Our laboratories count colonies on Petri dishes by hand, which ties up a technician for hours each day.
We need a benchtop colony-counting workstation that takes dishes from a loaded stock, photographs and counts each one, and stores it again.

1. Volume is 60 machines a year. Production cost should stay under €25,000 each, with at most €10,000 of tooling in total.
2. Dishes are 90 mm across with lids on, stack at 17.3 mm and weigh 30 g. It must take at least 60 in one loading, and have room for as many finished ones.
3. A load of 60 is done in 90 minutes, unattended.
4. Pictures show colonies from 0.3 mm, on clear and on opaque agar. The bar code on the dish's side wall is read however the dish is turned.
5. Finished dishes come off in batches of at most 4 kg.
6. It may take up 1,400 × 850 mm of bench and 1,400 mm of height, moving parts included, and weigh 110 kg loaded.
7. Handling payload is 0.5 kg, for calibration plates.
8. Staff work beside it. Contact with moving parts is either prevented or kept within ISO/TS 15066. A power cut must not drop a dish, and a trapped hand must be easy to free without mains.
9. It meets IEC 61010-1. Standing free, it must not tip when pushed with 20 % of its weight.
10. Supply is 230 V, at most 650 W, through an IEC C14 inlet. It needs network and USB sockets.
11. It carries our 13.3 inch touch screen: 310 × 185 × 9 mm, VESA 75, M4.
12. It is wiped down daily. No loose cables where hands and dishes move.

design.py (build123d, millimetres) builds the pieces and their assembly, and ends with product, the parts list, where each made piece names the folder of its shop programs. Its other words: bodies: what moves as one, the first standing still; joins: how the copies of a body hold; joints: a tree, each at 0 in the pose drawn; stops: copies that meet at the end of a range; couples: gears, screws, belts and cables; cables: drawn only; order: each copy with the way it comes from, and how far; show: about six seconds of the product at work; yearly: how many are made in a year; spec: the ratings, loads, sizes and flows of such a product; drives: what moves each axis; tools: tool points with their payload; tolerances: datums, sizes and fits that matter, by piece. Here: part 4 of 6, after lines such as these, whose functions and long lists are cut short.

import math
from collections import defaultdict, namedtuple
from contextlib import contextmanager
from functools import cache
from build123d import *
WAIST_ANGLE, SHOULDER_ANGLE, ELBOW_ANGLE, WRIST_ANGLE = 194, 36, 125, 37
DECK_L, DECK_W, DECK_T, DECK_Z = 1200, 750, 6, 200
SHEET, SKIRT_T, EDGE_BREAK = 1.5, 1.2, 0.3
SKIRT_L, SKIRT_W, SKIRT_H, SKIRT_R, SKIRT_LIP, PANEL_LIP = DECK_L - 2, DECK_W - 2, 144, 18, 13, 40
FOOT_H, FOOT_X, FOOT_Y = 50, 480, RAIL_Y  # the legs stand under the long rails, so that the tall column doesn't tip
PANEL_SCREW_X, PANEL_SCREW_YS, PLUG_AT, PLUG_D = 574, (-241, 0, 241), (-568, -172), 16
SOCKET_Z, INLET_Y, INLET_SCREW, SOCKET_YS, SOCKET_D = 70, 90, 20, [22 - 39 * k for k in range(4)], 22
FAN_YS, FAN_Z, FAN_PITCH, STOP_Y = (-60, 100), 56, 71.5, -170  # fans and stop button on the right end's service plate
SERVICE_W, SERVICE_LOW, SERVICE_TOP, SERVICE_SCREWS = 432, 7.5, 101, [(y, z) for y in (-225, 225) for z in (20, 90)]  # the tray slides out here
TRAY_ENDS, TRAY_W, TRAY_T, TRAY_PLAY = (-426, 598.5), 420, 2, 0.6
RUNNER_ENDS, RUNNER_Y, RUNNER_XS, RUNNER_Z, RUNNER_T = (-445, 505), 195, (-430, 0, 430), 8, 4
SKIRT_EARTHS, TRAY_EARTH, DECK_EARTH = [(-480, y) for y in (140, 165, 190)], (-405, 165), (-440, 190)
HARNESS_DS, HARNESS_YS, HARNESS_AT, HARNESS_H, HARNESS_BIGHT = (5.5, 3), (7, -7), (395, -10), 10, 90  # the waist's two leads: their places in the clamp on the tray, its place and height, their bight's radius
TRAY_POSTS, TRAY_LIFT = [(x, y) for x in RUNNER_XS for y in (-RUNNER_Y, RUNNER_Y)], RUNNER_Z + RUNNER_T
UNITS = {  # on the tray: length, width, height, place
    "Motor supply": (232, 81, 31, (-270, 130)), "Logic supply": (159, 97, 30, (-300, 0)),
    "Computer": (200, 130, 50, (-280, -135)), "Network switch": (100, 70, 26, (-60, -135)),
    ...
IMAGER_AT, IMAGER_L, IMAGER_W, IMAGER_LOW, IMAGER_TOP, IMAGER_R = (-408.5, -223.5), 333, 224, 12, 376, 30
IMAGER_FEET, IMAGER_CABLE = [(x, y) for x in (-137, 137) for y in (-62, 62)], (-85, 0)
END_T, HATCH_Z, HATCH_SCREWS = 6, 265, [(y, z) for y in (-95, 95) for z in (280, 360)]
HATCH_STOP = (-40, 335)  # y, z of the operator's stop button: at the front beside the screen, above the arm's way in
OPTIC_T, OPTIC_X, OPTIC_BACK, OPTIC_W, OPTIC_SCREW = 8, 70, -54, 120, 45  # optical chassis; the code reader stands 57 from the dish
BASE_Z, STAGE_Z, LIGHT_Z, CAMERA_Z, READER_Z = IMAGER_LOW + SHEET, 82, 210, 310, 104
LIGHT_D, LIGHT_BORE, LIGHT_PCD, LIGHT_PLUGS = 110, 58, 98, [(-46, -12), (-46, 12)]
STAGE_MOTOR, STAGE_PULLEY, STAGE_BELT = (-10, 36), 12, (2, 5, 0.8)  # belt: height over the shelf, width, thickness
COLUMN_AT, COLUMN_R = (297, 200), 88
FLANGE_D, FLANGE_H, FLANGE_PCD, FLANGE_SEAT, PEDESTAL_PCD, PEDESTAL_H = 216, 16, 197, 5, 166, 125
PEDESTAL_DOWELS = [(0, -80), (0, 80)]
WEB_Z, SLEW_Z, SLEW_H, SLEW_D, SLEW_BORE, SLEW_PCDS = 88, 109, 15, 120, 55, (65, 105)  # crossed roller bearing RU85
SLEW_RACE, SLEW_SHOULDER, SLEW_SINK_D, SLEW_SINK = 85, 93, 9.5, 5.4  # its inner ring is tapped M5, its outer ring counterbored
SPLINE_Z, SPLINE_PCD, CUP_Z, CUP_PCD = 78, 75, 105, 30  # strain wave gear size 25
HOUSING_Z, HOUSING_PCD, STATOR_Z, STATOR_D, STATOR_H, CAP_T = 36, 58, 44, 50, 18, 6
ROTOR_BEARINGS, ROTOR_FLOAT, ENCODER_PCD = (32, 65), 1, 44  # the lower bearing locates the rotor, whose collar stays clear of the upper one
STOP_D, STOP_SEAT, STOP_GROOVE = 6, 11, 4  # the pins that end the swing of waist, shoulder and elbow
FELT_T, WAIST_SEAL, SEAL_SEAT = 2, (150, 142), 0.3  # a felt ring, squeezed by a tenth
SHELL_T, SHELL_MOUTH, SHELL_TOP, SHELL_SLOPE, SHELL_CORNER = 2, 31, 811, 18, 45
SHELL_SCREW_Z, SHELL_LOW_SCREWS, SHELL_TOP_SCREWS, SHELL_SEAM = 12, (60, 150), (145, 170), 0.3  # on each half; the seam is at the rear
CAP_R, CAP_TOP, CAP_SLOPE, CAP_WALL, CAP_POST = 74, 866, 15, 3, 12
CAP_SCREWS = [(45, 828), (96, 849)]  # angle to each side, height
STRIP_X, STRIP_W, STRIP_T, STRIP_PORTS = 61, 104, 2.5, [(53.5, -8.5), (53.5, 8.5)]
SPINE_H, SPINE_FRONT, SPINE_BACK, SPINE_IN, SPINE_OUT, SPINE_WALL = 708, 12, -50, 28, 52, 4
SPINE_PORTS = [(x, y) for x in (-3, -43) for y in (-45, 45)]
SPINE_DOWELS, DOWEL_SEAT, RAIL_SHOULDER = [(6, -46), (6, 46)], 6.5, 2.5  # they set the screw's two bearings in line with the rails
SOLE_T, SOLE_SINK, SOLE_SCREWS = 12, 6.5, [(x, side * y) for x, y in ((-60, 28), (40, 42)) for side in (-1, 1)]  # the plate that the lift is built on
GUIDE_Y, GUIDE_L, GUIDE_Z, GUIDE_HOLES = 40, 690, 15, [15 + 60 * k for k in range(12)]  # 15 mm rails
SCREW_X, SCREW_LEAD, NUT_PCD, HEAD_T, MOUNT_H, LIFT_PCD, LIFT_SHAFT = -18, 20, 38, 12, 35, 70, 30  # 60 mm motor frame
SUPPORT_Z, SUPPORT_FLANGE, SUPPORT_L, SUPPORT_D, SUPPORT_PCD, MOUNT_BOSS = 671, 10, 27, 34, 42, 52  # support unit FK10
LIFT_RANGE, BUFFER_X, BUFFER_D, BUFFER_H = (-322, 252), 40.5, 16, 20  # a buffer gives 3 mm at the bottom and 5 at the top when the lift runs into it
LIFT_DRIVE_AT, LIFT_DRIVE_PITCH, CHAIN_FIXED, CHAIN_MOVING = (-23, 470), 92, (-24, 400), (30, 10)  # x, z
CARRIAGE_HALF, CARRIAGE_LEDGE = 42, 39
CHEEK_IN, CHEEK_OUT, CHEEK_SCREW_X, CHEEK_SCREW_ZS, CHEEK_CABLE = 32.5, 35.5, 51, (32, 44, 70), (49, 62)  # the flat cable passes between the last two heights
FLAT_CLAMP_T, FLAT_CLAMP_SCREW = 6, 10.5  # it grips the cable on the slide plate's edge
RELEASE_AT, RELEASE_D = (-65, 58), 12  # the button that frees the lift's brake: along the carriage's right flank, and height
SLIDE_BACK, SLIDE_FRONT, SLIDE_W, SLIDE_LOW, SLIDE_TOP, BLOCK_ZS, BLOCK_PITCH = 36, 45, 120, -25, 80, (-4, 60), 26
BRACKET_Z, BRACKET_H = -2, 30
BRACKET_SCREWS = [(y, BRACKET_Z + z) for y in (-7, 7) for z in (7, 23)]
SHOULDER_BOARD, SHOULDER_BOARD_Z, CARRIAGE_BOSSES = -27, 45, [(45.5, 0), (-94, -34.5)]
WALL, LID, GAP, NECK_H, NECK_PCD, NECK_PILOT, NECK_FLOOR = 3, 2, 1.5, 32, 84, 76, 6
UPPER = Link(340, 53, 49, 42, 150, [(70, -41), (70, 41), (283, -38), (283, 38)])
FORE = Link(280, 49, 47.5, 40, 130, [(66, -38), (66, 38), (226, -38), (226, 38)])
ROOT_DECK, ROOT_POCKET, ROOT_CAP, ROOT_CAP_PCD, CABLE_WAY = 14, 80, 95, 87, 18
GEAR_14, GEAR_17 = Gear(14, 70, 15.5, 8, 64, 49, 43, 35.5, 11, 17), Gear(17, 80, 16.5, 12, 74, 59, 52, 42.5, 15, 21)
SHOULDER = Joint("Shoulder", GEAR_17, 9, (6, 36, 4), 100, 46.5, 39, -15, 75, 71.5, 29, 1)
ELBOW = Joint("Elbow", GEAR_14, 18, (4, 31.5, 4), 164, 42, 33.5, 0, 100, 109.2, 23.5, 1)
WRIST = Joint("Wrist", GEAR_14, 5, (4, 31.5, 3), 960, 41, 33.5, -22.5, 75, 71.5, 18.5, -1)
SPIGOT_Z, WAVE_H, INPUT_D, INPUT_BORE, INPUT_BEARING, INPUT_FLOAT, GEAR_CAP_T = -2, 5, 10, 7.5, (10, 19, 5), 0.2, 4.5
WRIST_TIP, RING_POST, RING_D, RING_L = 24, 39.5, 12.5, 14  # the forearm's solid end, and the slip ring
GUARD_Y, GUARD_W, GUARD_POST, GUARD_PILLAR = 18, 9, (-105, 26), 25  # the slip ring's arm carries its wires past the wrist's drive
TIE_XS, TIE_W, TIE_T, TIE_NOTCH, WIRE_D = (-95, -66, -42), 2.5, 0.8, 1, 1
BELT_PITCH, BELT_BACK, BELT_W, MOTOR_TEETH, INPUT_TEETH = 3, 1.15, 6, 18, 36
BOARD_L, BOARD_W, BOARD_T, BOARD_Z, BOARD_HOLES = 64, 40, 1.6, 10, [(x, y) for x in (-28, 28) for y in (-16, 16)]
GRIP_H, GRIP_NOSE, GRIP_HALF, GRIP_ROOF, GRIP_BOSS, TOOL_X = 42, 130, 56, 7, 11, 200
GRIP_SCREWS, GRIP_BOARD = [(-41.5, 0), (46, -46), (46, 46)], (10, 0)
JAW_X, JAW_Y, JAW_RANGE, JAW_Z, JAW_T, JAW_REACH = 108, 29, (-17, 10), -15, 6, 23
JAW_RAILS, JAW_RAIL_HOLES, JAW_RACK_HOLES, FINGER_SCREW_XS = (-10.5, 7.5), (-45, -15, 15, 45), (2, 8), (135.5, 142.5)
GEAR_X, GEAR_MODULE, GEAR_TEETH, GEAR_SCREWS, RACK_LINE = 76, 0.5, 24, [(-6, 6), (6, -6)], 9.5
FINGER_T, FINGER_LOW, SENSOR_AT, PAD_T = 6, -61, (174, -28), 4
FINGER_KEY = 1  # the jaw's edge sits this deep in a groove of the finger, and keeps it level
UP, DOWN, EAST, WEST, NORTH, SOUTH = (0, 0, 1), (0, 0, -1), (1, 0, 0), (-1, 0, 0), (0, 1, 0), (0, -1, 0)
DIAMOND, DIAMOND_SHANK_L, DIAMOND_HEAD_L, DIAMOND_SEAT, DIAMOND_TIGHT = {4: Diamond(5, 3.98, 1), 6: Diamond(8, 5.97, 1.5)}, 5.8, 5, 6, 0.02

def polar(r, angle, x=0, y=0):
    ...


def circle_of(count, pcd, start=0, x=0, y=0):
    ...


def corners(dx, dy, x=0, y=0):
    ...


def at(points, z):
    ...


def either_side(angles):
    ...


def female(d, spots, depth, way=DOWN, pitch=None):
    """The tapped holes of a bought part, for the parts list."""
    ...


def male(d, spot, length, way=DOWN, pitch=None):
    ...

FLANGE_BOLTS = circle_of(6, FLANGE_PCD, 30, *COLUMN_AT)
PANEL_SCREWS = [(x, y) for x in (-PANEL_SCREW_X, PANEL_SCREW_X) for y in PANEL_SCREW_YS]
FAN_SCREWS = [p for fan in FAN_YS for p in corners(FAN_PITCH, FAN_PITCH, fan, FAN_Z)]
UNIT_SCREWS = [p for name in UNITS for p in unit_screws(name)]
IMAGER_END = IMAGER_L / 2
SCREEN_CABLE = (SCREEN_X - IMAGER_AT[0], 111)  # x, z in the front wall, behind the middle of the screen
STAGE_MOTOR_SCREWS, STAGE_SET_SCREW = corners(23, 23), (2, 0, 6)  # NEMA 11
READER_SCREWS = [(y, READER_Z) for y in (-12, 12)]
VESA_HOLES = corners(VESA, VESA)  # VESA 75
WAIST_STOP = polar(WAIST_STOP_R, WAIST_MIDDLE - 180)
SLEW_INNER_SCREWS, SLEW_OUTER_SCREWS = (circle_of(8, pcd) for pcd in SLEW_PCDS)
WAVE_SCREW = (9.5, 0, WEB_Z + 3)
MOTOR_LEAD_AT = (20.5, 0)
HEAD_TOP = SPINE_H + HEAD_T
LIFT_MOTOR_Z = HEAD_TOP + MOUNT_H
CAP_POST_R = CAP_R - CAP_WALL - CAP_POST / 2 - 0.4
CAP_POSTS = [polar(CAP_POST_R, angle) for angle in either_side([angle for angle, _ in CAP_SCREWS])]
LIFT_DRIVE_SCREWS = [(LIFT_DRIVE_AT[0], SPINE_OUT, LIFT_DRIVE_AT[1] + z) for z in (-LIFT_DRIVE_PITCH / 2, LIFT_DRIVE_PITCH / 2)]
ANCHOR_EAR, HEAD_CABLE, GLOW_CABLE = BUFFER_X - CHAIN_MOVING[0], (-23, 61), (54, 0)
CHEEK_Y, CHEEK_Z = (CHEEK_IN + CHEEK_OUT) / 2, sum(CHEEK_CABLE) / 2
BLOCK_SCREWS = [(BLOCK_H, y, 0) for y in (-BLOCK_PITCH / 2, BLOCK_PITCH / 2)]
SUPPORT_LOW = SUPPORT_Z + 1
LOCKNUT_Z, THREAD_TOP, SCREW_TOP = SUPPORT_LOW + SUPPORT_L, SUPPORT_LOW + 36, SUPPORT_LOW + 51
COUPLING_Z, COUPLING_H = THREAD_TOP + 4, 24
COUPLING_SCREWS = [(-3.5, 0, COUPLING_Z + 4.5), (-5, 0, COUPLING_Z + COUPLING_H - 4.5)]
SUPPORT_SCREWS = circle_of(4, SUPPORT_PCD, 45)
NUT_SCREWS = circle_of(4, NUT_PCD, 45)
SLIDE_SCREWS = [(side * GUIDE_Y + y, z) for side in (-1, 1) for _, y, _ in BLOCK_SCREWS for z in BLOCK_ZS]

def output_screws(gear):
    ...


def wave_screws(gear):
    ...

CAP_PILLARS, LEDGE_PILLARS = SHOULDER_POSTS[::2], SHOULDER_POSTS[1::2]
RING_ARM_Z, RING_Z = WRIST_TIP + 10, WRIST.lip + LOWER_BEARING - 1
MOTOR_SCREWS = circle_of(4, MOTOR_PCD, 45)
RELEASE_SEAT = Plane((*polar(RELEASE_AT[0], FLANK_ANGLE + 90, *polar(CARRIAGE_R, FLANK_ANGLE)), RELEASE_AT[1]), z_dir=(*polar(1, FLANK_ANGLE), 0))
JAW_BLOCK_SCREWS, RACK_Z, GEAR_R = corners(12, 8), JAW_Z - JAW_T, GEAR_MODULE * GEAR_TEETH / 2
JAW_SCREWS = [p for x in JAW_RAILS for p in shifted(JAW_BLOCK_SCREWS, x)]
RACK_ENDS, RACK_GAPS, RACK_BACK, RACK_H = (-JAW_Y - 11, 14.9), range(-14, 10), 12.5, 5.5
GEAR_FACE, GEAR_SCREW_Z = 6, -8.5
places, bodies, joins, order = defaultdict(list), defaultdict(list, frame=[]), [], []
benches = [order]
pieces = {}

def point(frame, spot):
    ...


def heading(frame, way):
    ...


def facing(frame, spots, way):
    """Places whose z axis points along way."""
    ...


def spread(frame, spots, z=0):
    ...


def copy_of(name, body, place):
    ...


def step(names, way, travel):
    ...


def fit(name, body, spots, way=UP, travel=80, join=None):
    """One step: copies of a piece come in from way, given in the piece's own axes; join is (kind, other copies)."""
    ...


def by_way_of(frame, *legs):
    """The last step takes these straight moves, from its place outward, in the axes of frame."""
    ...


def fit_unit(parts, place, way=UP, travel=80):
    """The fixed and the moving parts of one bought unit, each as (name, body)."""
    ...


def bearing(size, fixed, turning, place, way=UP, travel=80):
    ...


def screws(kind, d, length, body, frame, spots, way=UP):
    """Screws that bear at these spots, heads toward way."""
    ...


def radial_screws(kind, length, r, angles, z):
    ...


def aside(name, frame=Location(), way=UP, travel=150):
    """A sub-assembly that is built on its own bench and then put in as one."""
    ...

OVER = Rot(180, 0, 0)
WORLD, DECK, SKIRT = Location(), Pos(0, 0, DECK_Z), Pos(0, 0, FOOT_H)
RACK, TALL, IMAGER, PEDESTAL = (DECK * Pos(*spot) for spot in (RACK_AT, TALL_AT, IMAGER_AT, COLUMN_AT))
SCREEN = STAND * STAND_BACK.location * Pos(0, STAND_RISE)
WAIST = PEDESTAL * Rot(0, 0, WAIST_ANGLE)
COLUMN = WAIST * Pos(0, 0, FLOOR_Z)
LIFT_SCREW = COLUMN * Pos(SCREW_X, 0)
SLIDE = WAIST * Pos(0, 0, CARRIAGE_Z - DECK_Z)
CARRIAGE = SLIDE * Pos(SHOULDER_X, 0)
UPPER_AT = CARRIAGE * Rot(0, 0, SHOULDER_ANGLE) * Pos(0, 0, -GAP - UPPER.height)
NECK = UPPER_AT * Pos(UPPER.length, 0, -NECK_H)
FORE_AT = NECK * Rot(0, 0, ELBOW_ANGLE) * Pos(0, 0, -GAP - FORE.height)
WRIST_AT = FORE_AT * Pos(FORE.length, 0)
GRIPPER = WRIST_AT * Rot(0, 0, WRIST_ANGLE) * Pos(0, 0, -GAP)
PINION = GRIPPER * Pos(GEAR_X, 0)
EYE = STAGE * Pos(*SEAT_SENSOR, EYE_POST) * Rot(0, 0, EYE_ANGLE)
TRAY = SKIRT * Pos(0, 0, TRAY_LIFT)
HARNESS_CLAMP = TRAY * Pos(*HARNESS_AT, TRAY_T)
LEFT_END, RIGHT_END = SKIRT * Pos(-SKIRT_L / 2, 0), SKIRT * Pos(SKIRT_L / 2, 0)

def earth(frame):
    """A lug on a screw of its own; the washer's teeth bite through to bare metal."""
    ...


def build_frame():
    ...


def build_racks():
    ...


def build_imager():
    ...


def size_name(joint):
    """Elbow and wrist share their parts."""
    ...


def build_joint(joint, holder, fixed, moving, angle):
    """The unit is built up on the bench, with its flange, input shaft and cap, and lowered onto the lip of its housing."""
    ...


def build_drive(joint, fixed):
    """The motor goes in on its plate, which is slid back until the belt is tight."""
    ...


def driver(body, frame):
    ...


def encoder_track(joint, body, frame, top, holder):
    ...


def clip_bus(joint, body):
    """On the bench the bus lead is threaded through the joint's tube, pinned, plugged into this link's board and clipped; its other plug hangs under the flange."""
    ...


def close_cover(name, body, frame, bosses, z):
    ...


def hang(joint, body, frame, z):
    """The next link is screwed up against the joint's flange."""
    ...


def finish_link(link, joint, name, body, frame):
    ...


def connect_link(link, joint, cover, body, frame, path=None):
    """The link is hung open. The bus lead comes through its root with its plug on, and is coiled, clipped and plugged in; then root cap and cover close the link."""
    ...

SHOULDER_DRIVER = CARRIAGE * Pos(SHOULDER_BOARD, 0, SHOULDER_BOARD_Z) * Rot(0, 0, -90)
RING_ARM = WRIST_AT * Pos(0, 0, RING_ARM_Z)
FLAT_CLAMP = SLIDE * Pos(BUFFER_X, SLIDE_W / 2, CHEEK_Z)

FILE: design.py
def build_column():
    sole = fit("Sole plate", "column", COLUMN)
    joins.append([bearing("6800", "column", "lift screw", LIFT_SCREW * Pos(0, 0, SOLE_T - 5))[0], sole, "press"])
    fit("Dowel 4x24", "column", COLUMN * Pos(*SPINE_DOWELS[0], -6), join=("press", sole))
    for face in (Pos(0, 0, SOLE_T), OVER):
        fit("Diamond pin 4x5", "column", COLUMN * Pos(*SPINE_DOWELS[1]) * face, join=("press", sole))
    spine = fit("Spine", "column", COLUMN)
    screws("Cap", 6, 20, "column", COLUMN, at(SPINE_PORTS, SOLE_SINK), DOWN)
    sides = (-GUIDE_Y, GUIDE_Y)
    fit("Lift rail", "column", [COLUMN * Pos(SPINE_FRONT, y, GUIDE_Z) for y in sides], travel=SPINE_H + 20)
    screws("Cap", 4, 14, "column", COLUMN, [(SPINE_FRONT + 7.2, y, GUIDE_Z + z) for y in sides for z in GUIDE_HOLES], EAST)
    for z in BLOCK_ZS:
        fit("Lift block", "carriage", [SLIDE * Pos(SPINE_FRONT, y, z) for y in sides], travel=400)
    nut = SLIDE * Pos(SCREW_X, 0, BRACKET_Z + BRACKET_H)
    with aside("ball screw", travel=SPINE_H + 30):
        step([copy_of("Ball screw", "lift screw", LIFT_SCREW), copy_of("Ball nut", "carriage", nut)], UP, 0)
        fit("Nut bracket", "carriage", nut * Pos(0, 0, -BRACKET_H), DOWN, 450)
        screws("Cap", 5, 20, "carriage", nut, at(NUT_SCREWS, 10))
    fit("Slide plate", "carriage", SLIDE, EAST)
    screws("Cap", 4, 14, "carriage", SLIDE, [(SLIDE_FRONT, y, z) for y, z in SLIDE_SCREWS], EAST)
    screws("Cap", 5, 16, "carriage", SLIDE, [(SLIDE_FRONT - 4, y, z) for y, z in BRACKET_SCREWS], EAST)
    for body, anchor, length in (("column", COLUMN * Pos(CHAIN_FIXED[0], SPINE_OUT, CHAIN_FIXED[1]), 6), ("carriage", SLIDE * Pos(CHAIN_MOVING[0], SLIDE_W / 2, CHAIN_MOVING[1]), 8)):
        fit("Chain anchor", body, anchor, NORTH)
        screws("Button", 4, length, body, anchor, [(ANCHOR_EAR, 2, 0)], NORTH)
    fit("Lift drive", "column", COLUMN * Plane((LIFT_DRIVE_AT[0], SPINE_OUT, LIFT_DRIVE_AT[1]), x_dir=UP, z_dir=NORTH).location)
    screws("Button", 4, 6, "column", COLUMN * Pos(0, 2), LIFT_DRIVE_SCREWS, NORTH)
    with aside("front strip", travel=SPINE_H):
        strip = fit("Front strip", "column", COLUMN)
        guide = fit("Light guide", "column", COLUMN, EAST, join=("glue", strip))
        fit("LED bar", "column", COLUMN, WEST, join=("glue", guide))
    screws("Cap", 3, 12, "column", COLUMN, at(STRIP_PORTS, SOLE_SINK), DOWN)
    head = COLUMN * Pos(0, 0, SPINE_H)
    fit("Dowel 4x12", "column", head * Pos(*SPINE_DOWELS[0], -6), join=("press", spine))
    fit("Diamond pin 4x5", "column", head * Pos(*SPINE_DOWELS[1]), join=("press", spine))
    with aside("column head"):
        fit("Head plate", "column", head)
        fit("Motor mount", "column", LIFT_SCREW * Pos(0, 0, HEAD_TOP))
        step([copy_of("Screw support", "column", LIFT_SCREW * Pos(0, 0, SUPPORT_Z)), copy_of("Support sleeve", "lift screw", LIFT_SCREW * Pos(0, 0, SUPPORT_LOW))], DOWN, 60)
        screws("Cap", 4, 14, "column", LIFT_SCREW, at(SUPPORT_SCREWS, SUPPORT_Z + 4), DOWN)
        fit("Buffer", "column", head * Pos(BUFFER_X, 0) * OVER)
        for name, (angle, _) in zip(("Cap post", "Rear cap post"), CAP_SCREWS):
            fit(name, "column", [COLUMN * Rot(0, 0, turn) * Pos(CAP_POST_R, 0, HEAD_TOP) for turn in (-angle, angle)])
        screws("Cap", 5, 16, "column", head, at(CAP_POSTS, 5), DOWN)
    screws("Cap", 6, 25, "column", COLUMN, at(SPINE_PORTS, HEAD_TOP))
    screws("Cap", 3, 20, "column", COLUMN, at(STRIP_PORTS, HEAD_TOP))
    fit("Locknut", "lift screw", LIFT_SCREW * Pos(0, 0, LOCKNUT_Z), travel=180)
    lower, upper = ((x - 6, y, z) for x, y, z in COUPLING_SCREWS)
    with aside("lift motor"):
        fit_unit([("Lift motor", "column"), ("Lift rotor", "lift screw")], LIFT_SCREW * Pos(0, 0, LIFT_MOTOR_Z))
        fit("Coupling", "lift screw", LIFT_SCREW * Pos(0, 0, COUPLING_Z), DOWN)
        screws("Set", 4, 6, "lift screw", LIFT_SCREW, [upper], WEST)
    screws("Cap", 4, 50, "column", LIFT_SCREW, at(circle_of(4, LIFT_PCD, 45), LIFT_MOTOR_Z + 7))
    screws("Set", 4, 6, "lift screw", LIFT_SCREW, [lower], WEST)


def build_waist():
    pedestal = fit("Pedestal", "frame", PEDESTAL)
    fit("Waist seal", "frame", PEDESTAL * Pos(0, 0, PEDESTAL_H - SEAL_SEAT), join=("glue", pedestal))
    fit("Dowel 6x16", "frame", PEDESTAL * Pos(*WAIST_STOP, PEDESTAL_H - STOP_SEAT), join=("press", pedestal))
    step([copy_of("Slewing ring outer", "frame", PEDESTAL * Pos(0, 0, SLEW_Z)), copy_of("Slewing ring inner", "column", WAIST * Pos(0, 0, SLEW_Z))], UP, 80)
    screws("Cap", 5, 20, "frame", PEDESTAL, at(SLEW_OUTER_SCREWS, SLEW_Z + SLEW_H - SLEW_SINK))
    fit("Turntable", "column", COLUMN)
    screws("Cap", 5, 25, "column", COLUMN, at(SLEW_INNER_SCREWS, -SLEW_SINK))
    fit("Buffer", "column", COLUMN * Pos(BUFFER_X, 0))
    fit("Flexspline", "column", WAIST, DOWN, 120)
    screws("Cap", 6, 12, "column", WAIST, at(circle_of(6, CUP_PCD), CUP_Z - 3), DOWN)
    fit("Circular spline", "frame", PEDESTAL, DOWN, 120)
    with aside("waist motor", way=DOWN):
        housing = fit("Motor housing", "frame", PEDESTAL)
        joins.append([bearing("6804", "frame", "waist rotor", PEDESTAL * Pos(0, 0, ROTOR_BEARINGS[1]), DOWN)[0], housing, "press"])
        fit("Waist stator", "frame", PEDESTAL * Pos(0, 0, STATOR_Z), DOWN, join=("glue", housing))
        shaft = fit("Rotor shaft", "waist rotor", PEDESTAL, DOWN)
        fit("Waist magnet", "waist rotor", PEDESTAL * Pos(0, 0, STATOR_Z), DOWN, join=("glue", shaft))
        outer, inner = bearing("6804", "frame", "waist rotor", PEDESTAL * Pos(0, 0, ROTOR_BEARINGS[0]), DOWN)
        joins.append([inner, shaft, "press"])
        cap = fit("Motor cap", "frame", PEDESTAL, DOWN, join=("glue", outer))  # retaining compound
        fit("Lead bush", "frame", PEDESTAL * Pos(*MOTOR_LEAD_AT, HOUSING_Z - CAP_T), DOWN, join=("press", cap))
        screws("Cap", 3, 12, "frame", PEDESTAL, at(circle_of(4, HOUSING_PCD, 45), HOUSING_Z - CAP_T), DOWN)
        step([copy_of("Encoder head", "frame", PEDESTAL * Pos(0, 0, HOUSING_Z - CAP_T)), copy_of("Encoder ring", "waist rotor", PEDESTAL * Pos(0, 0, 22))], DOWN, 40)
        joins.append(["Encoder ring-1", shaft, "glue"])
        screws("Cap", 3, 10, "frame", PEDESTAL, at(circle_of(2, ENCODER_PCD, 90), HOUSING_Z - CAP_T - 3), DOWN)
        fit("Wave generator", "waist rotor", PEDESTAL)
        screws("Set", 4, 5, "waist rotor", PEDESTAL * Pos(5, 0), [WAVE_SCREW], EAST)
    screws("Cap", 4, 25, "frame", PEDESTAL, at(circle_of(6, SPLINE_PCD, 15), SPLINE_Z - 6), DOWN)
    tube = fit("Cable tube", "column", WAIST * Pos(0, 0, 14), DOWN, 130, join=("glue", "Turntable-1"))
    fit("Tube bush", "column", WAIST * Pos(0, 0, 13), DOWN, join=("press", tube))
    flange = fit("Pedestal flange", "frame", PEDESTAL, DOWN)
    screws("Cap", 5, 20, "frame", PEDESTAL, at(circle_of(6, PEDESTAL_PCD), 6), DOWN)
    fit("Dowel 6x12", "frame", PEDESTAL * Pos(*PEDESTAL_DOWELS[0], -5.5), DOWN, join=("press", flange))
    fit("Diamond pin 6x5", "frame", PEDESTAL * Pos(*PEDESTAL_DOWELS[1]) * OVER, join=("press", flange))


def build_gripper():
    roof = GRIPPER * Pos(JAW_X, 0, -GRIP_ROOF)
    sides = (("left", 1), ("right", -1))
    encoder_track(WRIST, "gripper", GRIPPER, 0, fit("Gripper body", "gripper", GRIPPER))
    with aside("jaw guides", way=DOWN):
        fit("Jaw rail", "gripper", [roof * Pos(x, 0) for x in JAW_RAILS])
        for name, side in sides:
            fit("Jaw block", f"{name} jaw", [roof * Pos(x, side * JAW_Y) for x in JAW_RAILS], (0, side, 0))
    screws("Cap", 2, 6, "gripper", roof, [(x, y, -2.5) for x in JAW_RAILS for y in JAW_RAIL_HOLES], DOWN)
    with aside("gripper drive", way=DOWN):
        fit_unit([("Gripper motor", "gripper"), ("Gripper shaft", "grip pinion")], PINION * Pos(0, 0, -GRIP_ROOF))
        fit("Jaw pinion", "grip pinion", PINION * Pos(0, 0, RACK_Z), DOWN)
        screws("Set", 3, 3, "grip pinion", PINION, [(4, 0, RACK_Z + GEAR_SCREW_Z)], EAST)
    screws("Cap", 2, 16, "gripper", PINION, at(GEAR_SCREWS, -GRIP_ROOF - 12), DOWN)
    for name, side in sides:
        body, jaw = f"{name} jaw", GRIPPER * Pos(JAW_X, side * JAW_Y, JAW_Z - JAW_T / 2)
        fit("Jaw", body, jaw if side > 0 else jaw * OVER, (0, 0, -side))
        screws("Cap", 2, 8, body, jaw, at(JAW_SCREWS, -JAW_T / 2), DOWN)
    for name, side in sides:
        body, rack = f"{name} jaw", PINION * Pos(0, 0, RACK_Z) * Rot(0, 0, 90 + 90 * side)
        finger = GRIPPER * Pos(0, side * (JAW_Y + JAW_REACH + FINGER_T / 2))
        fit("Jaw rack", body, rack, DOWN)
        screws("Cap", 2, 10, body, rack, [(RACK_LINE, -JAW_Y - y, -RACK_H) for y in JAW_RACK_HOLES], DOWN)
        held = fit("Finger", body, finger, (0, side, 0))
        screws("Button", 3, 12, body, finger, [(x, side * (FINGER_T / 2 - FINGER_KEY), JAW_Z - JAW_T / 2) for x in FINGER_SCREW_XS], (0, side, 0))
        fit("Finger pad", body, finger * Pos(TOOL_X, -side * FINGER_T / 2, FINGER_LOW) * Rot(0, 0, 90 + 90 * side), NORTH, 30, join=("glue", held))
    sensor = finger * Pos(SENSOR_AT[0], FINGER_T / 2, SENSOR_AT[1])
    fit("Lid sensor", "right jaw", sensor, NORTH, 30)
    screws("Button", 3, 12, "right jaw", sensor, [(0, -FINGER_T, 0)], SOUTH)
    fit("Lead channel", "right jaw", finger, NORTH, 30, join=("glue", held))  # silicone, which peels off; the sensor's lead is threaded through it and then pinned


GRIP_DRIVER = GRIPPER * Pos(*GRIP_BOARD, LID - GRIP_H + 6)


def build_arm():
    with aside("carriage", SLIDE, EAST):
        carriage = fit("Carriage", "carriage", CARRIAGE)
        fit("Cable duct", "carriage", CARRIAGE * Pos(0, 0, CHEEK_Z), WEST, 30, join=("glue", carriage))  # the flat cable is threaded and pinned now; its flat plug passes the strip's slot
        build_joint(SHOULDER, carriage, "carriage", "upper link", SHOULDER_ANGLE)
        build_drive(SHOULDER, "carriage")
        for length, spots in ((15, CAP_PILLARS), (6, LEDGE_PILLARS)):
            fit(f"Pillar M3x{length}", "carriage", spread(CARRIAGE, spots, SHOULDER_BOARD_Z - length))
        driver("carriage", SHOULDER_DRIVER)
        clip_bus(SHOULDER, "carriage")
        fit("Release button", "carriage", CARRIAGE * RELEASE_SEAT.location, travel=30)
        fit("Release nut", "carriage", CARRIAGE * RELEASE_SEAT.location * Pos(0, 0, -WALL) * OVER)
        by_way_of(CARRIAGE, tuple(RELEASE_SEAT.z_dir * -14), (0, 0, 40))
    for side in (-1, 1):
        screws("Cap", 5, 14, "carriage", SLIDE, [(CHEEK_SCREW_X, side * CHEEK_OUT, z) for z in CHEEK_SCREW_ZS], (0, side, 0))
    fit("Flat cable clamp", "carriage", FLAT_CLAMP, NORTH)
    screws("Cap", 3, 12, "carriage", FLAT_CLAMP, [(0, FLAT_CLAMP_T, FLAT_CLAMP_SCREW)], NORTH)
    close_cover("Carriage cover", "carriage", CARRIAGE, CARRIAGE_BOSSES, CARRIAGE_LEDGE)
    screws("Cap", 3, 8, "carriage", CARRIAGE, at(CARRIAGE_BOSSES, CARRIAGE_LEDGE - 4), DOWN)
    by_way_of(CARRIAGE, (0, 0, -60), (150, 0, 0))
    fit("Column cap", "column", COLUMN, travel=170)
    for angle, z in CAP_SCREWS:
        radial_screws("Flat", 12, CAP_R, (-angle, angle), z)
    for name, side in (("Left shell", 1), ("Right shell", -1)):
        fit(name, "column", COLUMN, (*polar(1, side * (90 + SHELL_MOUTH / 2)), 0), 120)
    radial_screws("Button", 8, COLUMN_R, either_side(SHELL_LOW_SCREWS), SHELL_SCREW_Z)
    radial_screws("Button", 8, COLUMN_R, either_side(SHELL_TOP_SCREWS), SPINE_H + HEAD_T / 2)
    fit("Front filler", "column", COLUMN, EAST)
    radial_screws("Button", 8, COLUMN_R, [0], SHELL_SCREW_Z)
    with aside("upper link", way=DOWN):
        fit("Upper link", "upper link", UPPER_AT)
        neck = fit("Elbow neck", "upper link", NECK, DOWN)
        screws("Cap", 4, 14, "upper link", NECK, at(circle_of(4, NECK_PCD, 45), NECK_H + NECK_FLOOR))
        build_joint(ELBOW, neck, "upper link", "forearm", ELBOW_ANGLE)
        build_drive(ELBOW, "upper link")
        finish_link(UPPER, SHOULDER, "Upper link", "upper link", UPPER_AT)
        clip_bus(ELBOW, "upper link")
        screws("Set", 4, 5, "upper link", UPPER_AT, at(CARRIAGE_BOSSES[:1], UPPER.height - ROOT_DECK), DOWN)
    connect_link(UPPER, SHOULDER, "Upper cover", "upper link", UPPER_AT)
    with aside("forearm", way=DOWN):
        build_joint(WRIST, fit("Forearm", "forearm", FORE_AT), "forearm", "gripper", WRIST_ANGLE)
        build_drive(WRIST, "forearm")
        fit("Pillar M3x10", "forearm", WRIST_AT * Pos(RING_POST, 0, WRIST_TIP))
        fit(f"Pillar M3x{GUARD_PILLAR}", "forearm", RING_ARM * Pos(*GUARD_POST, -GUARD_PILLAR))
        arm = fit("Slip ring arm", "forearm", RING_ARM)
        screws("Button", 3, 6, "forearm", RING_ARM, at([(RING_POST, 0), GUARD_POST], SHEET))
        stem = fit("Wrist tube", "forearm", WRIST_AT * Pos(0, 0, RING_Z + 0.5), join=("glue", arm))
        capsule, core = fit_unit([("Slip ring", "gripper"), ("Slip ring core", "forearm")], WRIST_AT * Pos(0, 0, RING_Z), DOWN)
        joins.extend([[capsule, "Wrist flange-1", "glue"], [core, stem, "glue"]])  # silicone, which gives and peels off
        finish_link(FORE, ELBOW, "Forearm", "forearm", FORE_AT)
        ties = [copy_of("Cable tie", "forearm", RING_ARM * Pos(x, GUARD_Y)) for x in TIE_XS]
        benches[-1].append({"put": ties, "in_place": "tied"})
        joins.extend([tie, arm, "tie"] for tie in ties)
    connect_link(FORE, ELBOW, "Forearm cover", "forearm", FORE_AT, [(0, 0, 32), (45, 0, 0), (0, 0, 120)])  # it goes in under the upper link
    with aside("gripper", way=DOWN):
        build_gripper()
    hang(WRIST, "gripper", GRIPPER, -GRIP_BOSS)
    with aside("gripper cover", way=DOWN):
        cover = fit("Gripper cover", "gripper", GRIPPER)
        fit("Insert M3", "gripper", spread(GRIP_DRIVER, BOARD_HOLES), join=("press", cover))  # knurled, and melted in
        driver("gripper", GRIP_DRIVER)
    screws("Button", 3, 6, "gripper", GRIPPER, at(GRIP_SCREWS, -GRIP_H), DOWN)


def build_robot():
    with aside("robot", travel=450):
        build_waist()
        with aside("lift", travel=60):  # it is set on once the harness lies in the turntable's slot
            build_column()
        for side in (-1, 1):
            screws("Cap", 6, 20, "column", COLUMN, [(x, y, SOLE_T - SOLE_SINK) for x, y in SOLE_SCREWS if y * side > 0])
            by_way_of(COLUMN, (0, 0, 50), (0, side * 100, 0))
        build_arm()
    for x, y in FLANGE_BOLTS:
        screws("Cap", 8, 20, "frame", DECK, [(x, y, FLANGE_SEAT)])
        if x < COLUMN_AT[0] - 1:  # under the carriage
            by_way_of(DECK, (0, 0, 30), (-40, 0, 0), (0, 400, 0))


def build_skirt():
    with aside("skirt", way=DOWN, travel=200):
        skirt = fit("Skirt", "frame", SKIRT)
        for name, end, side in (("Left panel", LEFT_END, -1), ("Right panel", RIGHT_END, 1)):
            panel = fit(name, "frame", end, (side, 0, 0), join=("weld", skirt))  # TIG, ground flush
            fit("Clinch nut M4", "frame", facing(SKIRT, [(side * PANEL_SCREW_X, y, SKIRT_H - SKIRT_T) for y in PANEL_SCREW_YS], DOWN), travel=20, join=("press", panel))
        fit("Clinch nut M4", "frame", facing(RIGHT_END, [(-SKIRT_T, y, z) for y, z in SERVICE_SCREWS], WEST), travel=20, join=("press", panel))
        fit("Tray standoff", "frame", spread(SKIRT, TRAY_POSTS + SKIRT_EARTHS), DOWN, 20, join=("press", skirt))
        for spot in spread(SKIRT, SKIRT_EARTHS, RUNNER_Z):
            earth(spot)
        runners = [fit(name, "frame", SKIRT * Pos(0, y, RUNNER_Z), travel=30) for name, y in (("Front runner", -RUNNER_Y), ("Rear runner", RUNNER_Y))]
        screws("Cap", 4, 10, "frame", TRAY, at(TRAY_POSTS[:2], 0))
        screws("Flat", 4, 10, "frame", TRAY, at(TRAY_POSTS[2:], 0))
        fit("Connector plate", "frame", LEFT_END, WEST)
        fit("Mains inlet", "frame", LEFT_END * Plane((SKIRT_T, INLET_Y, SOCKET_Z), x_dir=NORTH, z_dir=WEST).location, DOWN)
        screws("Button", 3, 6, "frame", LEFT_END, [(-1, INLET_Y, SOCKET_Z + z) for z in (-INLET_SCREW, INLET_SCREW)], WEST)
        fit("Panel socket", "frame", [LEFT_END * Plane((-1, y, SOCKET_Z), x_dir=NORTH, z_dir=WEST).location for y in SOCKET_YS])
        fit("Panel nut", "frame", facing(LEFT_END, [(SKIRT_T, y, SOCKET_Z) for y in SOCKET_YS], EAST))
        with aside("electrics", way=EAST, travel=SKIRT_L - 150):
            tray = fit("Electrics tray", "frame", TRAY, join=("rests", *runners))
            fit("Clinch nut M4", "frame", facing(TRAY, at(UNIT_SCREWS + [TRAY_EARTH, HARNESS_AT], 0), DOWN), travel=20, join=("press", tray))
            earth(TRAY * Pos(*TRAY_EARTH, TRAY_T))
            for name, (*_, spot) in UNITS.items():
                fit(name, "frame", TRAY * Pos(*spot, TRAY_T))
            screws("Button", 4, 8, "frame", TRAY, at(UNIT_SCREWS, TRAY_T + 2))
            fit("Harness clamp", "frame", HARNESS_CLAMP)
            screws("Cap", 4, 16, "frame", HARNESS_CLAMP, [(0, 0, HARNESS_H)])
        with aside("service plate", way=EAST, travel=80):
            fit("Service plate", "frame", RIGHT_END)
            fit("Stop button", "frame", facing(RIGHT_END, [(SKIRT_T, STOP_Y, SOCKET_Z)], EAST))
            fit("Panel nut", "frame", facing(RIGHT_END, [(0, STOP_Y, SOCKET_Z)], WEST))
            fit("Fan", "frame", [RIGHT_END * Plane((0, y, FAN_Z), x_dir=NORTH, z_dir=WEST).location for y in FAN_YS])
            screws("Button", 4, 10, "frame", RIGHT_END, [(SKIRT_T, y, z) for y, z in FAN_SCREWS], EAST)
        screws("Button", 4, 6, "frame", RIGHT_END, [(SKIRT_T, y, z) for y, z in SERVICE_SCREWS], EAST)
    screws("Flat", 4, 12, "frame", DECK, at(PANEL_SCREWS, 0))
    fit("Foot", "frame", spread(WORLD, corners(2 * FOOT_X, 2 * FOOT_Y)), DOWN)


build_frame()
build_racks()
build_robot()
build_skirt()
build_imager()


# ======== Parts list

WHITE, DARK, BLUE, ALU = "#f4f4f4 paint", "#3a3a3c paint", "#3f86c0 paint", "aluminium"
BAR, THIN, STAINLESS = "aluminium 6061-T6", "aluminium 5052-H32", "stainless steel 303"
for material, finish, names in [
    (BAR, ALU, ["Deck plate", "Port lid", "Leg", "Rack seat", "Rack tray", "Rack handle", "Upright", "Rack shelf", "Stack seat", "Stack base", "Tie bar",
                "Motor housing", "Motor cap", "Nut bracket", "Slide plate", "Sole plate", "Head plate", "Motor mount", "Cap post", "Rear cap post", "Motor plate",
                "Shoulder gear cap", "Link gear cap", "Shoulder flange", "Elbow flange", "Wrist flange", "Jaw"]),
    (BAR, WHITE, ["Pedestal flange", "Pedestal", "Turntable", "Carriage", "Upper link", "Elbow neck", "Forearm", "Gripper body"]),
    (BAR, "black anodised aluminium", ["Optics base", "Optics back", "Optics shelf", "Stage shelf", "Camera shelf"]),
    (BAR, BLUE, ["Imager end", "Imager hatch"]),
    ("aluminium 6063-T6", ALU, ["Long rail", "Cross rail", "Spine", "Front runner", "Rear runner"]),
    ("aluminium 6063-T6", DARK, ["Front strip"]),
    (THIN, WHITE, ["Left shell", "Right shell", "Imager body", "Imager hood", "Root cap"]),
    (THIN, ALU, ["Connector plate", "Electrics tray"]),
    ("steel DC01", "#e4e4e4 paint", ["Skirt", "Left panel", "Right panel", "Service plate"]),
    (STAINLESS, "stainless steel", ["Guide rod", "Handle post", "Tall rod", "Tray pin", "Rotor shaft", "Shoulder input", "Link input"]),
    ("stainless steel 304", "stainless steel", ["Screen stand", "Imager bracket", "Cable tube", "Wrist tube", "Slip ring arm", "Finger"]),
    ("brass C360", "brass", ["Jaw rack", "Jaw pinion"]),
    ("PA12", WHITE, ["Front filler", "Carriage cover", "Upper cover", "Forearm cover", "Gripper cover"]),
    ("PA12", DARK, ["Column cap"]),
    ("PA12", "white plastic", ["Cable duct", "Lead channel"]),
    ("acetal (POM)", "black plastic", ["Stage ring"]),
    ("PC", "black plastic", ["Joint tube"]),
    ("acrylic", "#35d04a plastic", ["Light guide"]),
    ("acrylic", "black plastic", ["Dish seat"]),
    ("rubber NBR", "black rubber", ["Finger pad"]),
    ("felt", "grey felt", ["Waist seal"]),
    ("FR4", "green", ["Driver board", "Light board"]),
    ("FR4", "black", ["Ring light"]),
]:
    pieces.update({name: {"folder": name.lower().replace(" ", "_"), "material": material, "finish": finish} for name in names})
for name in ("Imager body", "Imager hood", "Left shell", "Right shell"):
    pieces[name]["inside"] = "black paint"


def bought(name, what, finish=None, grams=None, threads=None, **more):
    pieces[name] = {"bought": what, **{k: v for k, v in dict(finish=finish, grams=grams, threads=threads).items() if v}, **more}


for name, what in {"Dowel 3x10": "ISO2338 3x10", "Dowel 4x12": "ISO2338 4x12", "Dowel 4x24": "ISO2338 4x24", "Dowel 6x12": "ISO2338 6x12", "Dowel 6x16": "ISO2338 6x16", "Washer M4": "ISO7089 M4",
                   "Clinch nut M4": "CLINCH M4", "Tray standoff": "STANDOFF M4x8", "Insert M3": "INSERT M3x4"}.items():
    bought(name, what)
for (d, pin), grams in zip(DIAMOND.items(), (1.2, 3)):
    bought(f"Diamond pin {d}x{DIAMOND_HEAD_L}", f"diamond locating pin, hardened and ground: head {pin.head} x {DIAMOND_HEAD_L} with {pin.land} mm lands, shank {pin.shank} p6 x {DIAMOND_SHANK_L}", "steel", grams)
for ring in ("outer", "inner"):
    bought(f"Bearing 6800 {ring}", "BEARING 6800")
    bought(f"Bearing 6804 {ring}", "BEARING 6804")
for d in (5, 8):
    bought(f"Slot nut M{d}", f"T-slot nut M{d} for slot 8", "zinc steel", 12, female(d, [(0, 0, 1.5)], 7))
for length in (6, 10, 15, 25, 35):
    bought(f"Pillar M3x{length}", f"hexagon pillar M3 x {length}, male-female", "brass", length / 5, female(3, [(0, 0, length)], min(7, length - 1)) + male(3, (0, 0, 0), 4))
bought("Clinch nut M8", "self-clinching nut M8 for a 10.5 mm hole", "zinc steel", 4, female(8, [(0, 0, 5.5)], 6.4))
bought("Blanking plug", "rubber blanking grommet for a 16 mm hole", "black rubber", 1.5, material="rubber")
bought("Lid knob", "knurled thumb screw DIN 464 M4 x 8", "stainless steel", 5, male(4, (0, 0, 0), 8))
bought("Stack knob", "knurled thumb screw DIN 464 M4 x 10", "stainless steel", 6, male(4, (0, 0, 0), 10))
bought("Foot", "machine foot 50 x 50 with rubber pad and M12 stud", "dark grey plastic", 150, male(12, (0, 0, FOOT_H + 22), 22))
bought("Imager foot", "locating foot 30 x 12 with M6 stud and 6 mm socket", "black plastic", 15, male(6, (0, 0, IMAGER_LOW + 9), 9))
bought("Grommet", "rubber grommet for a 20 mm hole", "black rubber", 2, material="rubber")
bought("Buffer", "polyurethane buffer 16 x 20, 90 Shore A, 300 N/mm, with M4 stud", "black rubber", 8, male(4, (0, 0, 0), 6))
bought("Petri dish", "Petri dish 90 x 15 with lid and agar", "#77777a plastic", 30, prop=True)
bought("Mains inlet", "IEC C14 inlet 250 V 6 A with two-pole switch, fuse, filter, insulating boot and M3 inserts", "black plastic", 90, female(3, [(0, y, 0) for y in (-INLET_SCREW, INLET_SCREW)], 4))
bought("Earth lug", "earth ring terminal M4", "brass", 0.5)
bought("Earth lock washer", "serrated lock washer for M4", "zinc steel", 0.15)
bought("Panel socket", "M22 panel socket (RJ45, USB)", "black plastic", 20, male(22, (0, 0, 0), 14, pitch=1))
bought("Panel nut", "panel nut M22 x 1", "black plastic", 3, female(22, [(0, 0, 4)], 4, pitch=1))
bought("Stop button", "emergency stop button 22 mm, two NC contacts 24 V 3 A", "red plastic", 60, male(22, (0, 0, 0), 14, pitch=1))
bought("Fan", "fan 80 x 25, 24 V 2 W", "black plastic", 80, female(4, at(corners(FAN_PITCH, FAN_PITCH), 0), 12, UP))
for name, what, finish, grams in [
    ("Motor supply", "power supply 230 V to 48 V 500 W, short-circuit proof, with terminal cover", "aluminium", 900), ("Logic supply", "power supply 230 V to 24 V 150 W, short-circuit proof, with terminal cover", "aluminium", 480),
    ("Computer", "fanless computer 24 V 40 W", "dark grey paint", 1500), ("Network switch", "Ethernet switch, five ports, 24 V 3 W", "dark grey paint", 200),
    ("Motion controller", "six-axis CANopen motion controller 24 V 6 W", "dark grey paint", 350),
    ("Safety relay", "two-channel safety relay 24 V 2 W, with four contacts delayed by 0.3 s and a feedback input", "yellow plastic", 200),
    *[(name, "contactor 48 V DC 20 A with mirror contact, coil 24 V 3 W", "grey plastic", 300) for name in ("Contactor", "Backup contactor")],
    ("Fuse block", "terminal block with six DC fuses: 48 V 5 A and 5 A; 24 V 3 A, 2 A, 2 A and 2 A", "grey plastic", 140),
    ("Motion monitor", "two-channel safety controller for five robot axes, 24 V 5 W: safe speed, force, zones and standstill, with two safe outputs", "yellow plastic", 250),
    ("Release supply", "capacitor buffer module 24 V 1 A, 500 J, short-circuit proof", "grey plastic", 180),
    ("Waist drive", "safety servo drive 48 V 10 A peak, with safe torque off and safely limited speed and torque", "dark grey paint", 180),
    ("IO module", "I/O module 24 V, 12 inputs and 8 outputs", "grey plastic", 150),
    ("Lift drive", "safety servo drive 48 V 16 A peak, with safe torque off, safe brake control, a brake release input and safely limited speed and torque", "dark grey paint", 120),
    ("Shunt regulator", "shunt regulator 50 V 70 W with its braking resistor", "aluminium", 120),
]:
    bought(name, what, finish, grams)
bought("Screen", "13.3 inch touch screen 24 V 10 W, VESA 75", "#2c2c2c plastic", 600, female(4, at(VESA_HOLES, 0), 6, UP))
bought("Screen glass", pieces["Screen"]["bought"], "#101c50 plastic", 150)
bought("Camera", "20 megapixel USB 3 camera, C-mount, 5 V 3 W", "black paint", 90, female(25.4, [(0, 0, 0)], 5, UP, 0.794))
bought("Lens", "C-mount lens 16 mm", "black paint", 80, male(25.4, (0, 0, 4), 4, pitch=0.794))
bought("Code reader", "barcode reader, USB 5 V 1 W", "black plastic", 40, female(3, [(0, y, 0) for y, _ in READER_SCREWS], 6, EAST))
bought("Dish sensor", "convergent reflex light sensor for clear objects, with lug, range 2 to 15 mm, 12 to 24 V, 20 mA", "black plastic", 3)
bought("Lid sensor", "convergent reflex light sensor for clear objects, range 2 to 15 mm, 12 to 24 V, 20 mA", "black plastic", 5, female(3, [(0, 0, 0)], 8, NORTH))
bought("Stage motor", "stepper motor NEMA 11 with built-in driver, 24 V 8 W, 0.06 N m", "black paint", 130, female(2.5, at(STAGE_MOTOR_SCREWS, 0), 4.5))
bought("Stage shaft", pieces["Stage motor"]["bought"], "steel", 6)
bought("Stage pulley", "flanged flat-belt pulley 12 x 5, bore 5", "aluminium", 4, female(3, [(2.5, 0, STAGE_SET_SCREW[2])], 5.5, EAST))
bought("Stage belt", "elastic flat belt 360 x 5 x 0.8, fitted with 4 % of stretch", "black rubber", 2, material="rubber")
bought("LED bar", "LED bar, green, 24 V 3 W", "white plastic", 20)
bought("Slewing ring outer", "crossed roller bearing RU85, 55 x 120 x 15", "steel", 620)
bought("Slewing ring inner", pieces["Slewing ring outer"]["bought"], "steel", 360, female(5, at(SLEW_INNER_SCREWS, SLEW_H), SLEW_H))
for name, grams, threads in (("Circular spline", 190, None), ("Flexspline", 70, None), ("Wave generator", 160, female(4, [WAVE_SCREW], 5.5, EAST))):
    bought(name, "strain wave reducer set, size 25, 50:1", "steel", grams, threads)
bought("Waist stator", "frameless servo motor 50 x 18, 48 V 150 W, 0.5 N m", "copper", 130)
bought("Waist magnet", pieces["Waist stator"]["bought"], "nickel", 38)
bought("Encoder head", "hollow multi-turn absolute encoder, 20 mm bore, 5 V", "black plastic", 15)
bought("Encoder ring", pieces["Encoder head"]["bought"], "steel", 15)
bought("Lift rail", f"linear guide 15 mm, {GUIDE_L} long, two short blocks", "steel", round(1.25 * GUIDE_L))
bought("Lift block", pieces["Lift rail"]["bought"], "steel", 90, female(4, BLOCK_SCREWS, 7, WEST))
bought("Ball screw", "ball screw 16 x 20 with flange nut", "steel", 1020, male(10, (0, 0, THREAD_TOP), 10, pitch=1))
bought("Ball nut", pieces["Ball screw"]["bought"], "steel", 240)
bought("Screw support", "support unit FK10 with angular-contact bearing pair", "blackened steel", 150)
bought("Support sleeve", pieces["Screw support"]["bought"], "steel", 20)
bought("Locknut", "bearing locknut M10 x 1", "blackened steel", 7, female(10, [(0, 0, 6)], 6, pitch=1))
bought("Coupling", "bellows coupling 8 / 11", "aluminium", 25, [t for x, y, z in COUPLING_SCREWS for t in female(4, [(x - 0.5, y, z - COUPLING_Z)], 12 + x, WEST)])

bought("Lift motor", "servo motor 48 V 200 W, 0.64 N m, with 24 V spring brake 1.3 N m and multi-turn absolute encoder", "black paint", 1050)
bought("Lift rotor", pieces["Lift motor"]["bought"], "steel", 300)
for name, size, grams in (("Lead bush", 7, 0.15), ("Tube bush", 11, 0.3)):
    bought(name, f"nylon cable bush for a {size} mm hole", "white plastic", grams, material="PA6")
bought("Chain anchor", "end bracket of a 10 mm drag chain", "black plastic", 3)
for gear, rated, grams in ((GEAR_14, 3.7, 330), (GEAR_17, 11, 420)):
    what = f"flat strain wave reducer unit with crossed roller bearing, size {gear.size}, 50:1, {rated} N m"
    bought(f"Gear {gear.size} outer", what, "steel", round(0.58 * grams))
    bought(f"Gear {gear.size} output", what, "steel", round(0.32 * grams), female(3, at(output_screws(gear), SPIGOT_Z), 4.5, UP))
    bought(f"Gear {gear.size} generator", what, "steel", round(0.1 * grams), female(3, at(wave_screws(gear), WAVE_H), WAVE_H))
for joint, volts, watts, torque, grams in ((SHOULDER, 48, 70, 0.13, 150), (ELBOW, 48, 50, 0.09, 120), (WRIST, 36, 30, 0.055, 85)):
    what = f"flat brushless servo motor 43 mm, {volts} V {watts} W, {torque} N m, with encoder"
    bought(f"{joint.name} motor", what, "black paint", round(grams * 0.65), female(3, at(MOTOR_SCREWS, 0), 5, UP))
    bought(f"{joint.name} rotor", what, "steel", round(grams * 0.35))
    bought(f"{joint.name} belt", f"timing belt HTD {BELT_PITCH * joint.teeth}-3M-{BELT_W}", "black rubber", round(joint.teeth / 22), material="rubber")
bought("Motor pulley", f"flanged timing pulley HTD 3M, {MOTOR_TEETH} teeth, bore 4", "aluminium", 5, female(3, [(2, 0, 0)], 6, EAST))
bought("Input pulley", f"timing pulley HTD 3M, {INPUT_TEETH} teeth, bore 10", "aluminium", 15, female(3, [(INPUT_D / 2, 0, 0)], 11.5, EAST))
for joint, grams in ((SHOULDER, 16), (ELBOW, 14)):
    what = f"absolute magnetic ring encoder, track diameter {2 * joint.track_r:g} mm, 18 bit, 3.3 V 60 mA, SPI with life counter and checksum, flat tail"
    bought(f"{size_name(joint)} encoder track", what, "blackened steel", grams)
    bought(f"{size_name(joint)} read head", what, "black plastic", 0.5)
bought("Cable clip", "nylon P-clip for a 4 mm cable, M3", "black plastic", 0.2, material="PA6")
bought("Flat cable clamp", "two-part nylon clamp for a 10 mm flat cable, M3", "black plastic", 0.9, material="PA6")
bought("Harness clamp", "two-part nylon twin cable clamp for 3 to 6 mm, M4", "black plastic", 3, material="PA6")
bought("Cable tie", "nylon cable tie 2.5 mm", "black plastic", 0.1, material="PA6")
bought("Release button", "push button 12 mm, held to run, one NO contact 24 V 2 A", "stainless steel", 6, male(RELEASE_D, (0, 0, 0), 10, pitch=0.75))
bought("Release nut", "panel nut M12 x 0.75", "nickel", 1, female(RELEASE_D, [(0, 0, 2)], 2, pitch=0.75))
bought("Slip ring", "capsule slip ring 12.5 mm, six ways, 48 V 2 A", "black plastic", 4)
bought("Slip ring core", pieces["Slip ring"]["bought"], "black plastic", 1)
bought("Jaw rail", "miniature linear guide MGN7, 101 long, two blocks", "steel", 22)
bought("Jaw block", pieces["Jaw rail"]["bought"], "steel", 10, female(2, at(JAW_BLOCK_SCREWS, JAW_Z + GRIP_ROOF), 3, UP))
bought("Gripper motor", "brushless motor 12 mm with encoder and self-locking worm gearbox 400:1, 24 V 8 W, 0.3 N m", "steel", 25)
bought("Gripper shaft", pieces["Gripper motor"]["bought"], "steel", 1)


# ======== Wiring
# Mains: inlet (switch, 6 A fuse, filter) -> both supplies, 3 x 1 mm2; its earth core goes to the skirt, and from there to the tray and to the deck.
# 48 V, 10 A, trimmed to 45 V: motor supply -> two contactors in series -> fuse block -> waist drive (5 A) and arm bus (5 A). At 50 V the shunt regulator burns what the axes give back.
# 24 V, 6 A: logic supply -> fuse block -> computer and through it the screen (3 A); I/O module, switch, controller, monitor, relay, release supply, fans and waist drive (2 A); imager (2 A); arm bus (2 A).
# Stop: the two buttons lie in series in both channels of the safety relay. It tells the controller at once, which brakes all axes. After 0.3 s its delayed contacts open, whatever the
# software does: both contactors drop, waist and lift drive lose both channels of safe torque off, and the lift's brake loses its 24 V, so that its spring sets it.
# The contactors' mirror contacts lie in the relay's feedback loop; the controller resets it once the operator has confirmed on the screen.
# Monitor: over CAN it gets the safe places of waist and lift from their drives, and two readings of each arm joint: the motor's encoder, and the ring encoder's frame, which the board passes on unchanged
# with its life counter and checksum. Its two safe outputs lie in series with the relay's contacts, and open with no delay if a limit is passed, two readings differ or a frame is missing.
# Arm bus (48 V, 24 V, two returns, CAN): fuse block -> cable tube -> lift drive -> drag chain -> shoulder, elbow and wrist boards -> slip ring -> gripper board, whose jumper ends CAN in 120 ohms.
# Between the boards it is torsion cable for 360 degrees a metre, with a keyed plug at each end.
# Through the waist, bus and stop lead are such cable too: they twist between the turntable's slot and a clamp on the tray.
# Stop lead (both channels of safe torque off, the brake's 24 V, and the release's): safety relay -> cable tube -> lift drive. A second one goes to the waist drive.
# Brake release: release supply -> stop lead -> flat cable -> button on the carriage -> flat cable -> the lift drive's release input, which feeds the brake's coil through a diode. It works after a stop,
# and for a minute of pressing without mains. One hand holds the button and the other lifts the arm's 85 N; the dead drive shorts the motor, so that an arm that is let go sinks at 40 mm/s.
# Each board (3 A; its bridge cuts off at 3.4 A) makes its 12 V and 3.3 V from either rail, and passes the 48 V on through a slow 2 A fuse, the slip ring's rating; the gripper's runs its 24 V motor at half duty.
# The wrist's motor is wound for 36 V, so that the bus takes it to the joint's full speed.
# Each board has a lead to its motor, one to the motor's encoder, and the flat tail of the joint's ring encoder. The gripper's has a three-core lead (12 V, 0 V, signal) to the lid sensor instead,
# which finds the top of a stack and confirms the grip: a gripped dish's lid lies 7 mm under it, the plate under a last dish 24 mm.
# All five axes know their place at power-up, and none makes a homing run. The jaws find their zero by closing, on their inner stop or on the dish that the lid sensor sees, and so never drop it.
# The lift drive's lead carries motor, encoder and brake, and a second one feeds the LED bar.
# Both lamps take 24 V from the fuse block; the I/O module switches their returns, reads the stage's dish sensor, and feeds and starts the stage motor.
# Camera, code reader and screen go to the computer by USB, and so do the panel sockets by USB and Ethernet; computer and controller meet in the network switch.
# Leads that leave the tray, the service plate or the hatch have a loop for pulling these out; they are drawn short
cables = []


def lead(d, *stations, finish="black rubber"):
    """Each station is a body, a frame, and then points, each followed by the way the cable runs there."""
    through = [[body, point(frame, p), heading(frame, Vector(way).normalized())] for body, frame, *run in stations for p, way in zip(run[::2], run[1::2])]
    cables.append({"d": d, "finish": finish, "through": through})


def socket(name, along):
    length, width, height, (x, y) = UNITS[name]
    return (x + along, y + width / 2 - 7, TRAY_LIFT + TRAY_T + height)


def arch(d, start, end, height, finish="grey rubber", leaves=UP, arrives=DOWN):
    """A lead inside the deck, up from one socket and down into the next."""
    a, b = Vector(start), Vector(end)
    way = Vector(b.X - a.X, b.Y - a.Y, 0).normalized()
    first, last = a + way * 25 + Vector(leaves) * 25, b - way * 25 - Vector(arrives) * 25
    run = [start, leaves, (first.X, first.Y, height), tuple(way), (last.X, last.Y, height), tuple(way), end, arrives]
    lead(d, ("frame", SKIRT, *run), finish=finish)


INLET_BACK = SKIRT_T + 48 - SKIRT_L / 2
arch(6, (INLET_BACK, INLET_Y + 8, SOCKET_Z), socket("Motor supply", -100), SOCKET_Z, "black rubber", EAST)
arch(6, (INLET_BACK, INLET_Y - 8, SOCKET_Z), socket("Logic supply", -62), SOCKET_Z, "black rubber", EAST)
LUGS = [(x - 11, y, RUNNER_Z + 1.3) for x, y in SKIRT_EARTHS]
arch(3, (INLET_BACK, INLET_Y + 17, SOCKET_Z), LUGS[0], 50, "green rubber", EAST)
arch(3, LUGS[1], (TRAY_EARTH[0] - 11, TRAY_EARTH[1], TRAY_LIFT + TRAY_T + 1.3), 34, "green rubber")
lead(3, ("frame", SKIRT, LUGS[2], UP, (DECK_EARTH[0] - 11, DECK_EARTH[1], SKIRT_H - 1.3), UP), finish="green rubber")
arch(5, socket("Motor supply", 90), socket("Contactor", -24), 94, "red rubber")
arch(5, socket("Contactor", 24), socket("Backup contactor", -24), 94, "red rubber")
arch(5, socket("Backup contactor", 24), socket("Fuse block", -8), 94, "red rubber")
arch(5, socket("Fuse block", 4), socket("Waist drive", -32), 76, "red rubber")
arch(5, socket("Fuse block", 16), socket("Shunt regulator", -30), 76, "red rubber")
arch(4, socket("Logic supply", 66), socket("Fuse block", -38), 74)
arch(4, socket("Fuse block", -30), socket("Computer", 84), 88)
arch(4, socket("Fuse block", -22), socket("IO module", 30), 68)
arch(4, socket("IO module", 42), socket("Motion controller", -62), 66)
arch(3, socket("IO module", 10), socket("Network switch", 10), 60)
arch(4, socket("Motion controller", 62), socket("Safety relay", -36), 66)
arch(4, socket("Motion controller", 10), socket("Waist drive", -12), 72)
arch(4, socket("Waist drive", -22), socket("Fuse block", 26), 70)  # CAN, which joins the arm bus here
arch(4, socket("Waist drive", 34), socket("Motion monitor", -36), 58)  # CAN and 24 V
arch(3, socket("Safety relay", 4), socket("Motion monitor", 36), 78, "yellow rubber")
arch(3, socket("Fuse block", 31), socket("Release supply", -30), 62)
arch(3, socket("Release supply", 30), socket("Safety relay", -7), 72, "yellow rubber")  # it joins the stop lead here
for name, along in (("Contactor", -28), ("Backup contactor", -20), ("Waist drive", -12)):
    arch(3, socket("Safety relay", along), socket(name, 4), 88, "yellow rubber")
arch(4, socket("Safety relay", 38), (SKIRT_L / 2 + SKIRT_T - 42, STOP_Y, SOCKET_Z), SOCKET_Z, "yellow rubber", arrives=EAST)
arch(4, socket("Computer", 66), socket("Network switch", -36), 92, "blue rubber")
arch(4, socket("Network switch", 36), socket("Motion controller", -40), 74, "blue rubber")
for y, along in zip(SOCKET_YS, (-24, -44, -64, -84)):
    arch(4, (27 - SKIRT_L / 2, y, SOCKET_Z), socket("Computer", along), 84, "blue rubber", EAST)
for y, along in zip(FAN_YS, (20, 10)):
    for side, finish in ((-1, "red rubber"), (1, "black rubber")):
        arch(1.5, socket("Safety relay", along + 2 * side), (SKIRT_L / 2 - 25, y + 2 * side, FAN_Z), FAN_Z + side, finish, arrives=EAST)


def from_deck(name, along):
    return ("frame", SKIRT, socket(name, along), UP)


def on_board(board, plug, frame):
    """A plug's foot, in the coordinates of frame."""
    return tuple(point(frame.inverse() * board, (*plug, BOARD_T)))


def rise(spot, top, way, d):
    """Up out of a plug, and round a bend of three diameters into way."""
    (x, y, _), run = spot, Vector(way).normalized() * 3 * d
    return [spot, UP, (x, y, top - 3 * d), UP, (x + run.X, y + run.Y, top), way]


def drop(spot, top, way, d):
    (x, y, _), run = spot, Vector(way).normalized() * 3 * d
    return [(x - run.X, y - run.Y, top), way, (x, y, top - 3 * d), DOWN, spot, DOWN]


def on_light(plug, z):
    return (OPTIC_X + LIGHT_PLUGS[plug][0], LIGHT_PLUGS[plug][1], z)


def into_imager(name, along, angle, off_centre=4.6):
    """From a socket, under the cross rail, and up through deck and grommet."""
    x, y = polar(off_centre, angle, *IMAGER_CABLE)
    way = (Vector(x, y) + Vector(IMAGER_AT) - Vector(socket(name, along)[:2])).normalized()
    run = (x - 25 * way.X, y - 25 * way.Y, -60)
    return ("frame", SKIRT, *rise(socket(name, along), DECK_Z - FOOT_H - 60, tuple(way), 4)), ("frame", IMAGER, run, tuple(way), (x, y, -30), UP, (x, y, 26), UP)


BACKLIGHT_Z, RING_LIGHT_Z = BASE_Z + OPTIC_T + 15 + BOARD_T, LIGHT_Z - 15 - BOARD_T
lead(4, *into_imager("Computer", -4, 180), ("frame", IMAGER, (-86, 0, 320), UP, (-54, 0, 352), EAST, (OPTIC_X - 14.5, 0, 352), EAST))
lead(4, *into_imager("Computer", 10, 240), ("frame", IMAGER, (-87, -10, 80), UP, (-84, -48, SCREEN_CABLE[1]), SOUTH, (-52, -78, SCREEN_CABLE[1]), EAST,
                                                     (SCREEN_CABLE[0], -104, SCREEN_CABLE[1]), SOUTH, (SCREEN_CABLE[0], -120, SCREEN_CABLE[1]), SOUTH), ("frame", SCREEN, (0, 0, 5), UP))
lead(3, *into_imager("Computer", 24, 120), ("frame", IMAGER, (-86, 6, 124), UP, (-58, 6, 152), EAST, (-43, 6, 137), DOWN, (-43, 6, READER_Z + 12), DOWN))
lead(3, *into_imager("IO module", -22, 0), ("frame", IMAGER, (-60, -4, 54), EAST, (-4, -10, 58), EAST, on_light(0, BACKLIGHT_Z), DOWN))
lead(3, *into_imager("Fuse block", -15, 300), ("frame", IMAGER, (-60, -14, 52), EAST, (0, -16, 54), EAST, on_light(0, BACKLIGHT_Z), DOWN))  # 24 V and 0 V
lead(3, *into_imager("IO module", -32, 60), ("frame", IMAGER, (-62, 16, 45), (1, 0.5, 0), (STAGE_MOTOR[0] - 13, STAGE_MOTOR[1], 45), EAST))
lead(3, ("frame", IMAGER, on_light(1, BACKLIGHT_Z), UP, (2, 14, 58), WEST, (-62, 14, 58), WEST, (-76, 14, 72), UP, (-76, 14, 166), UP, (-62, 14, 180), EAST, (8, 12, 180), EAST, on_light(1, RING_LIGHT_Z), UP))
lead(3, ("frame", EYE, (-5, -10, 5), UP), ("frame", IMAGER, (-4, -30, 154), (-0.4, 0.6, 1), (6, -14, 176), EAST, on_light(0, RING_LIGHT_Z), UP))
lead(4, *into_imager("Safety relay", 30, 0, 0), ("frame", IMAGER, (-80, 0, 110), UP, (-80, -24, 310), UP, (-55, HATCH_STOP[0], 345), EAST, (40, -80, 345), EAST,
                                                 (IMAGER_END + 2 * END_T - 42, *HATCH_STOP), EAST), finish="yellow rubber")

lead(5, from_deck("Waist drive", 14), ("frame", PEDESTAL, (-50, -18, -78), (1, 0.3, 0), (20.5, 0, -24), UP, (20.5, 0, 20), UP, (*MOTOR_LEAD_AT, STATOR_Z), UP))
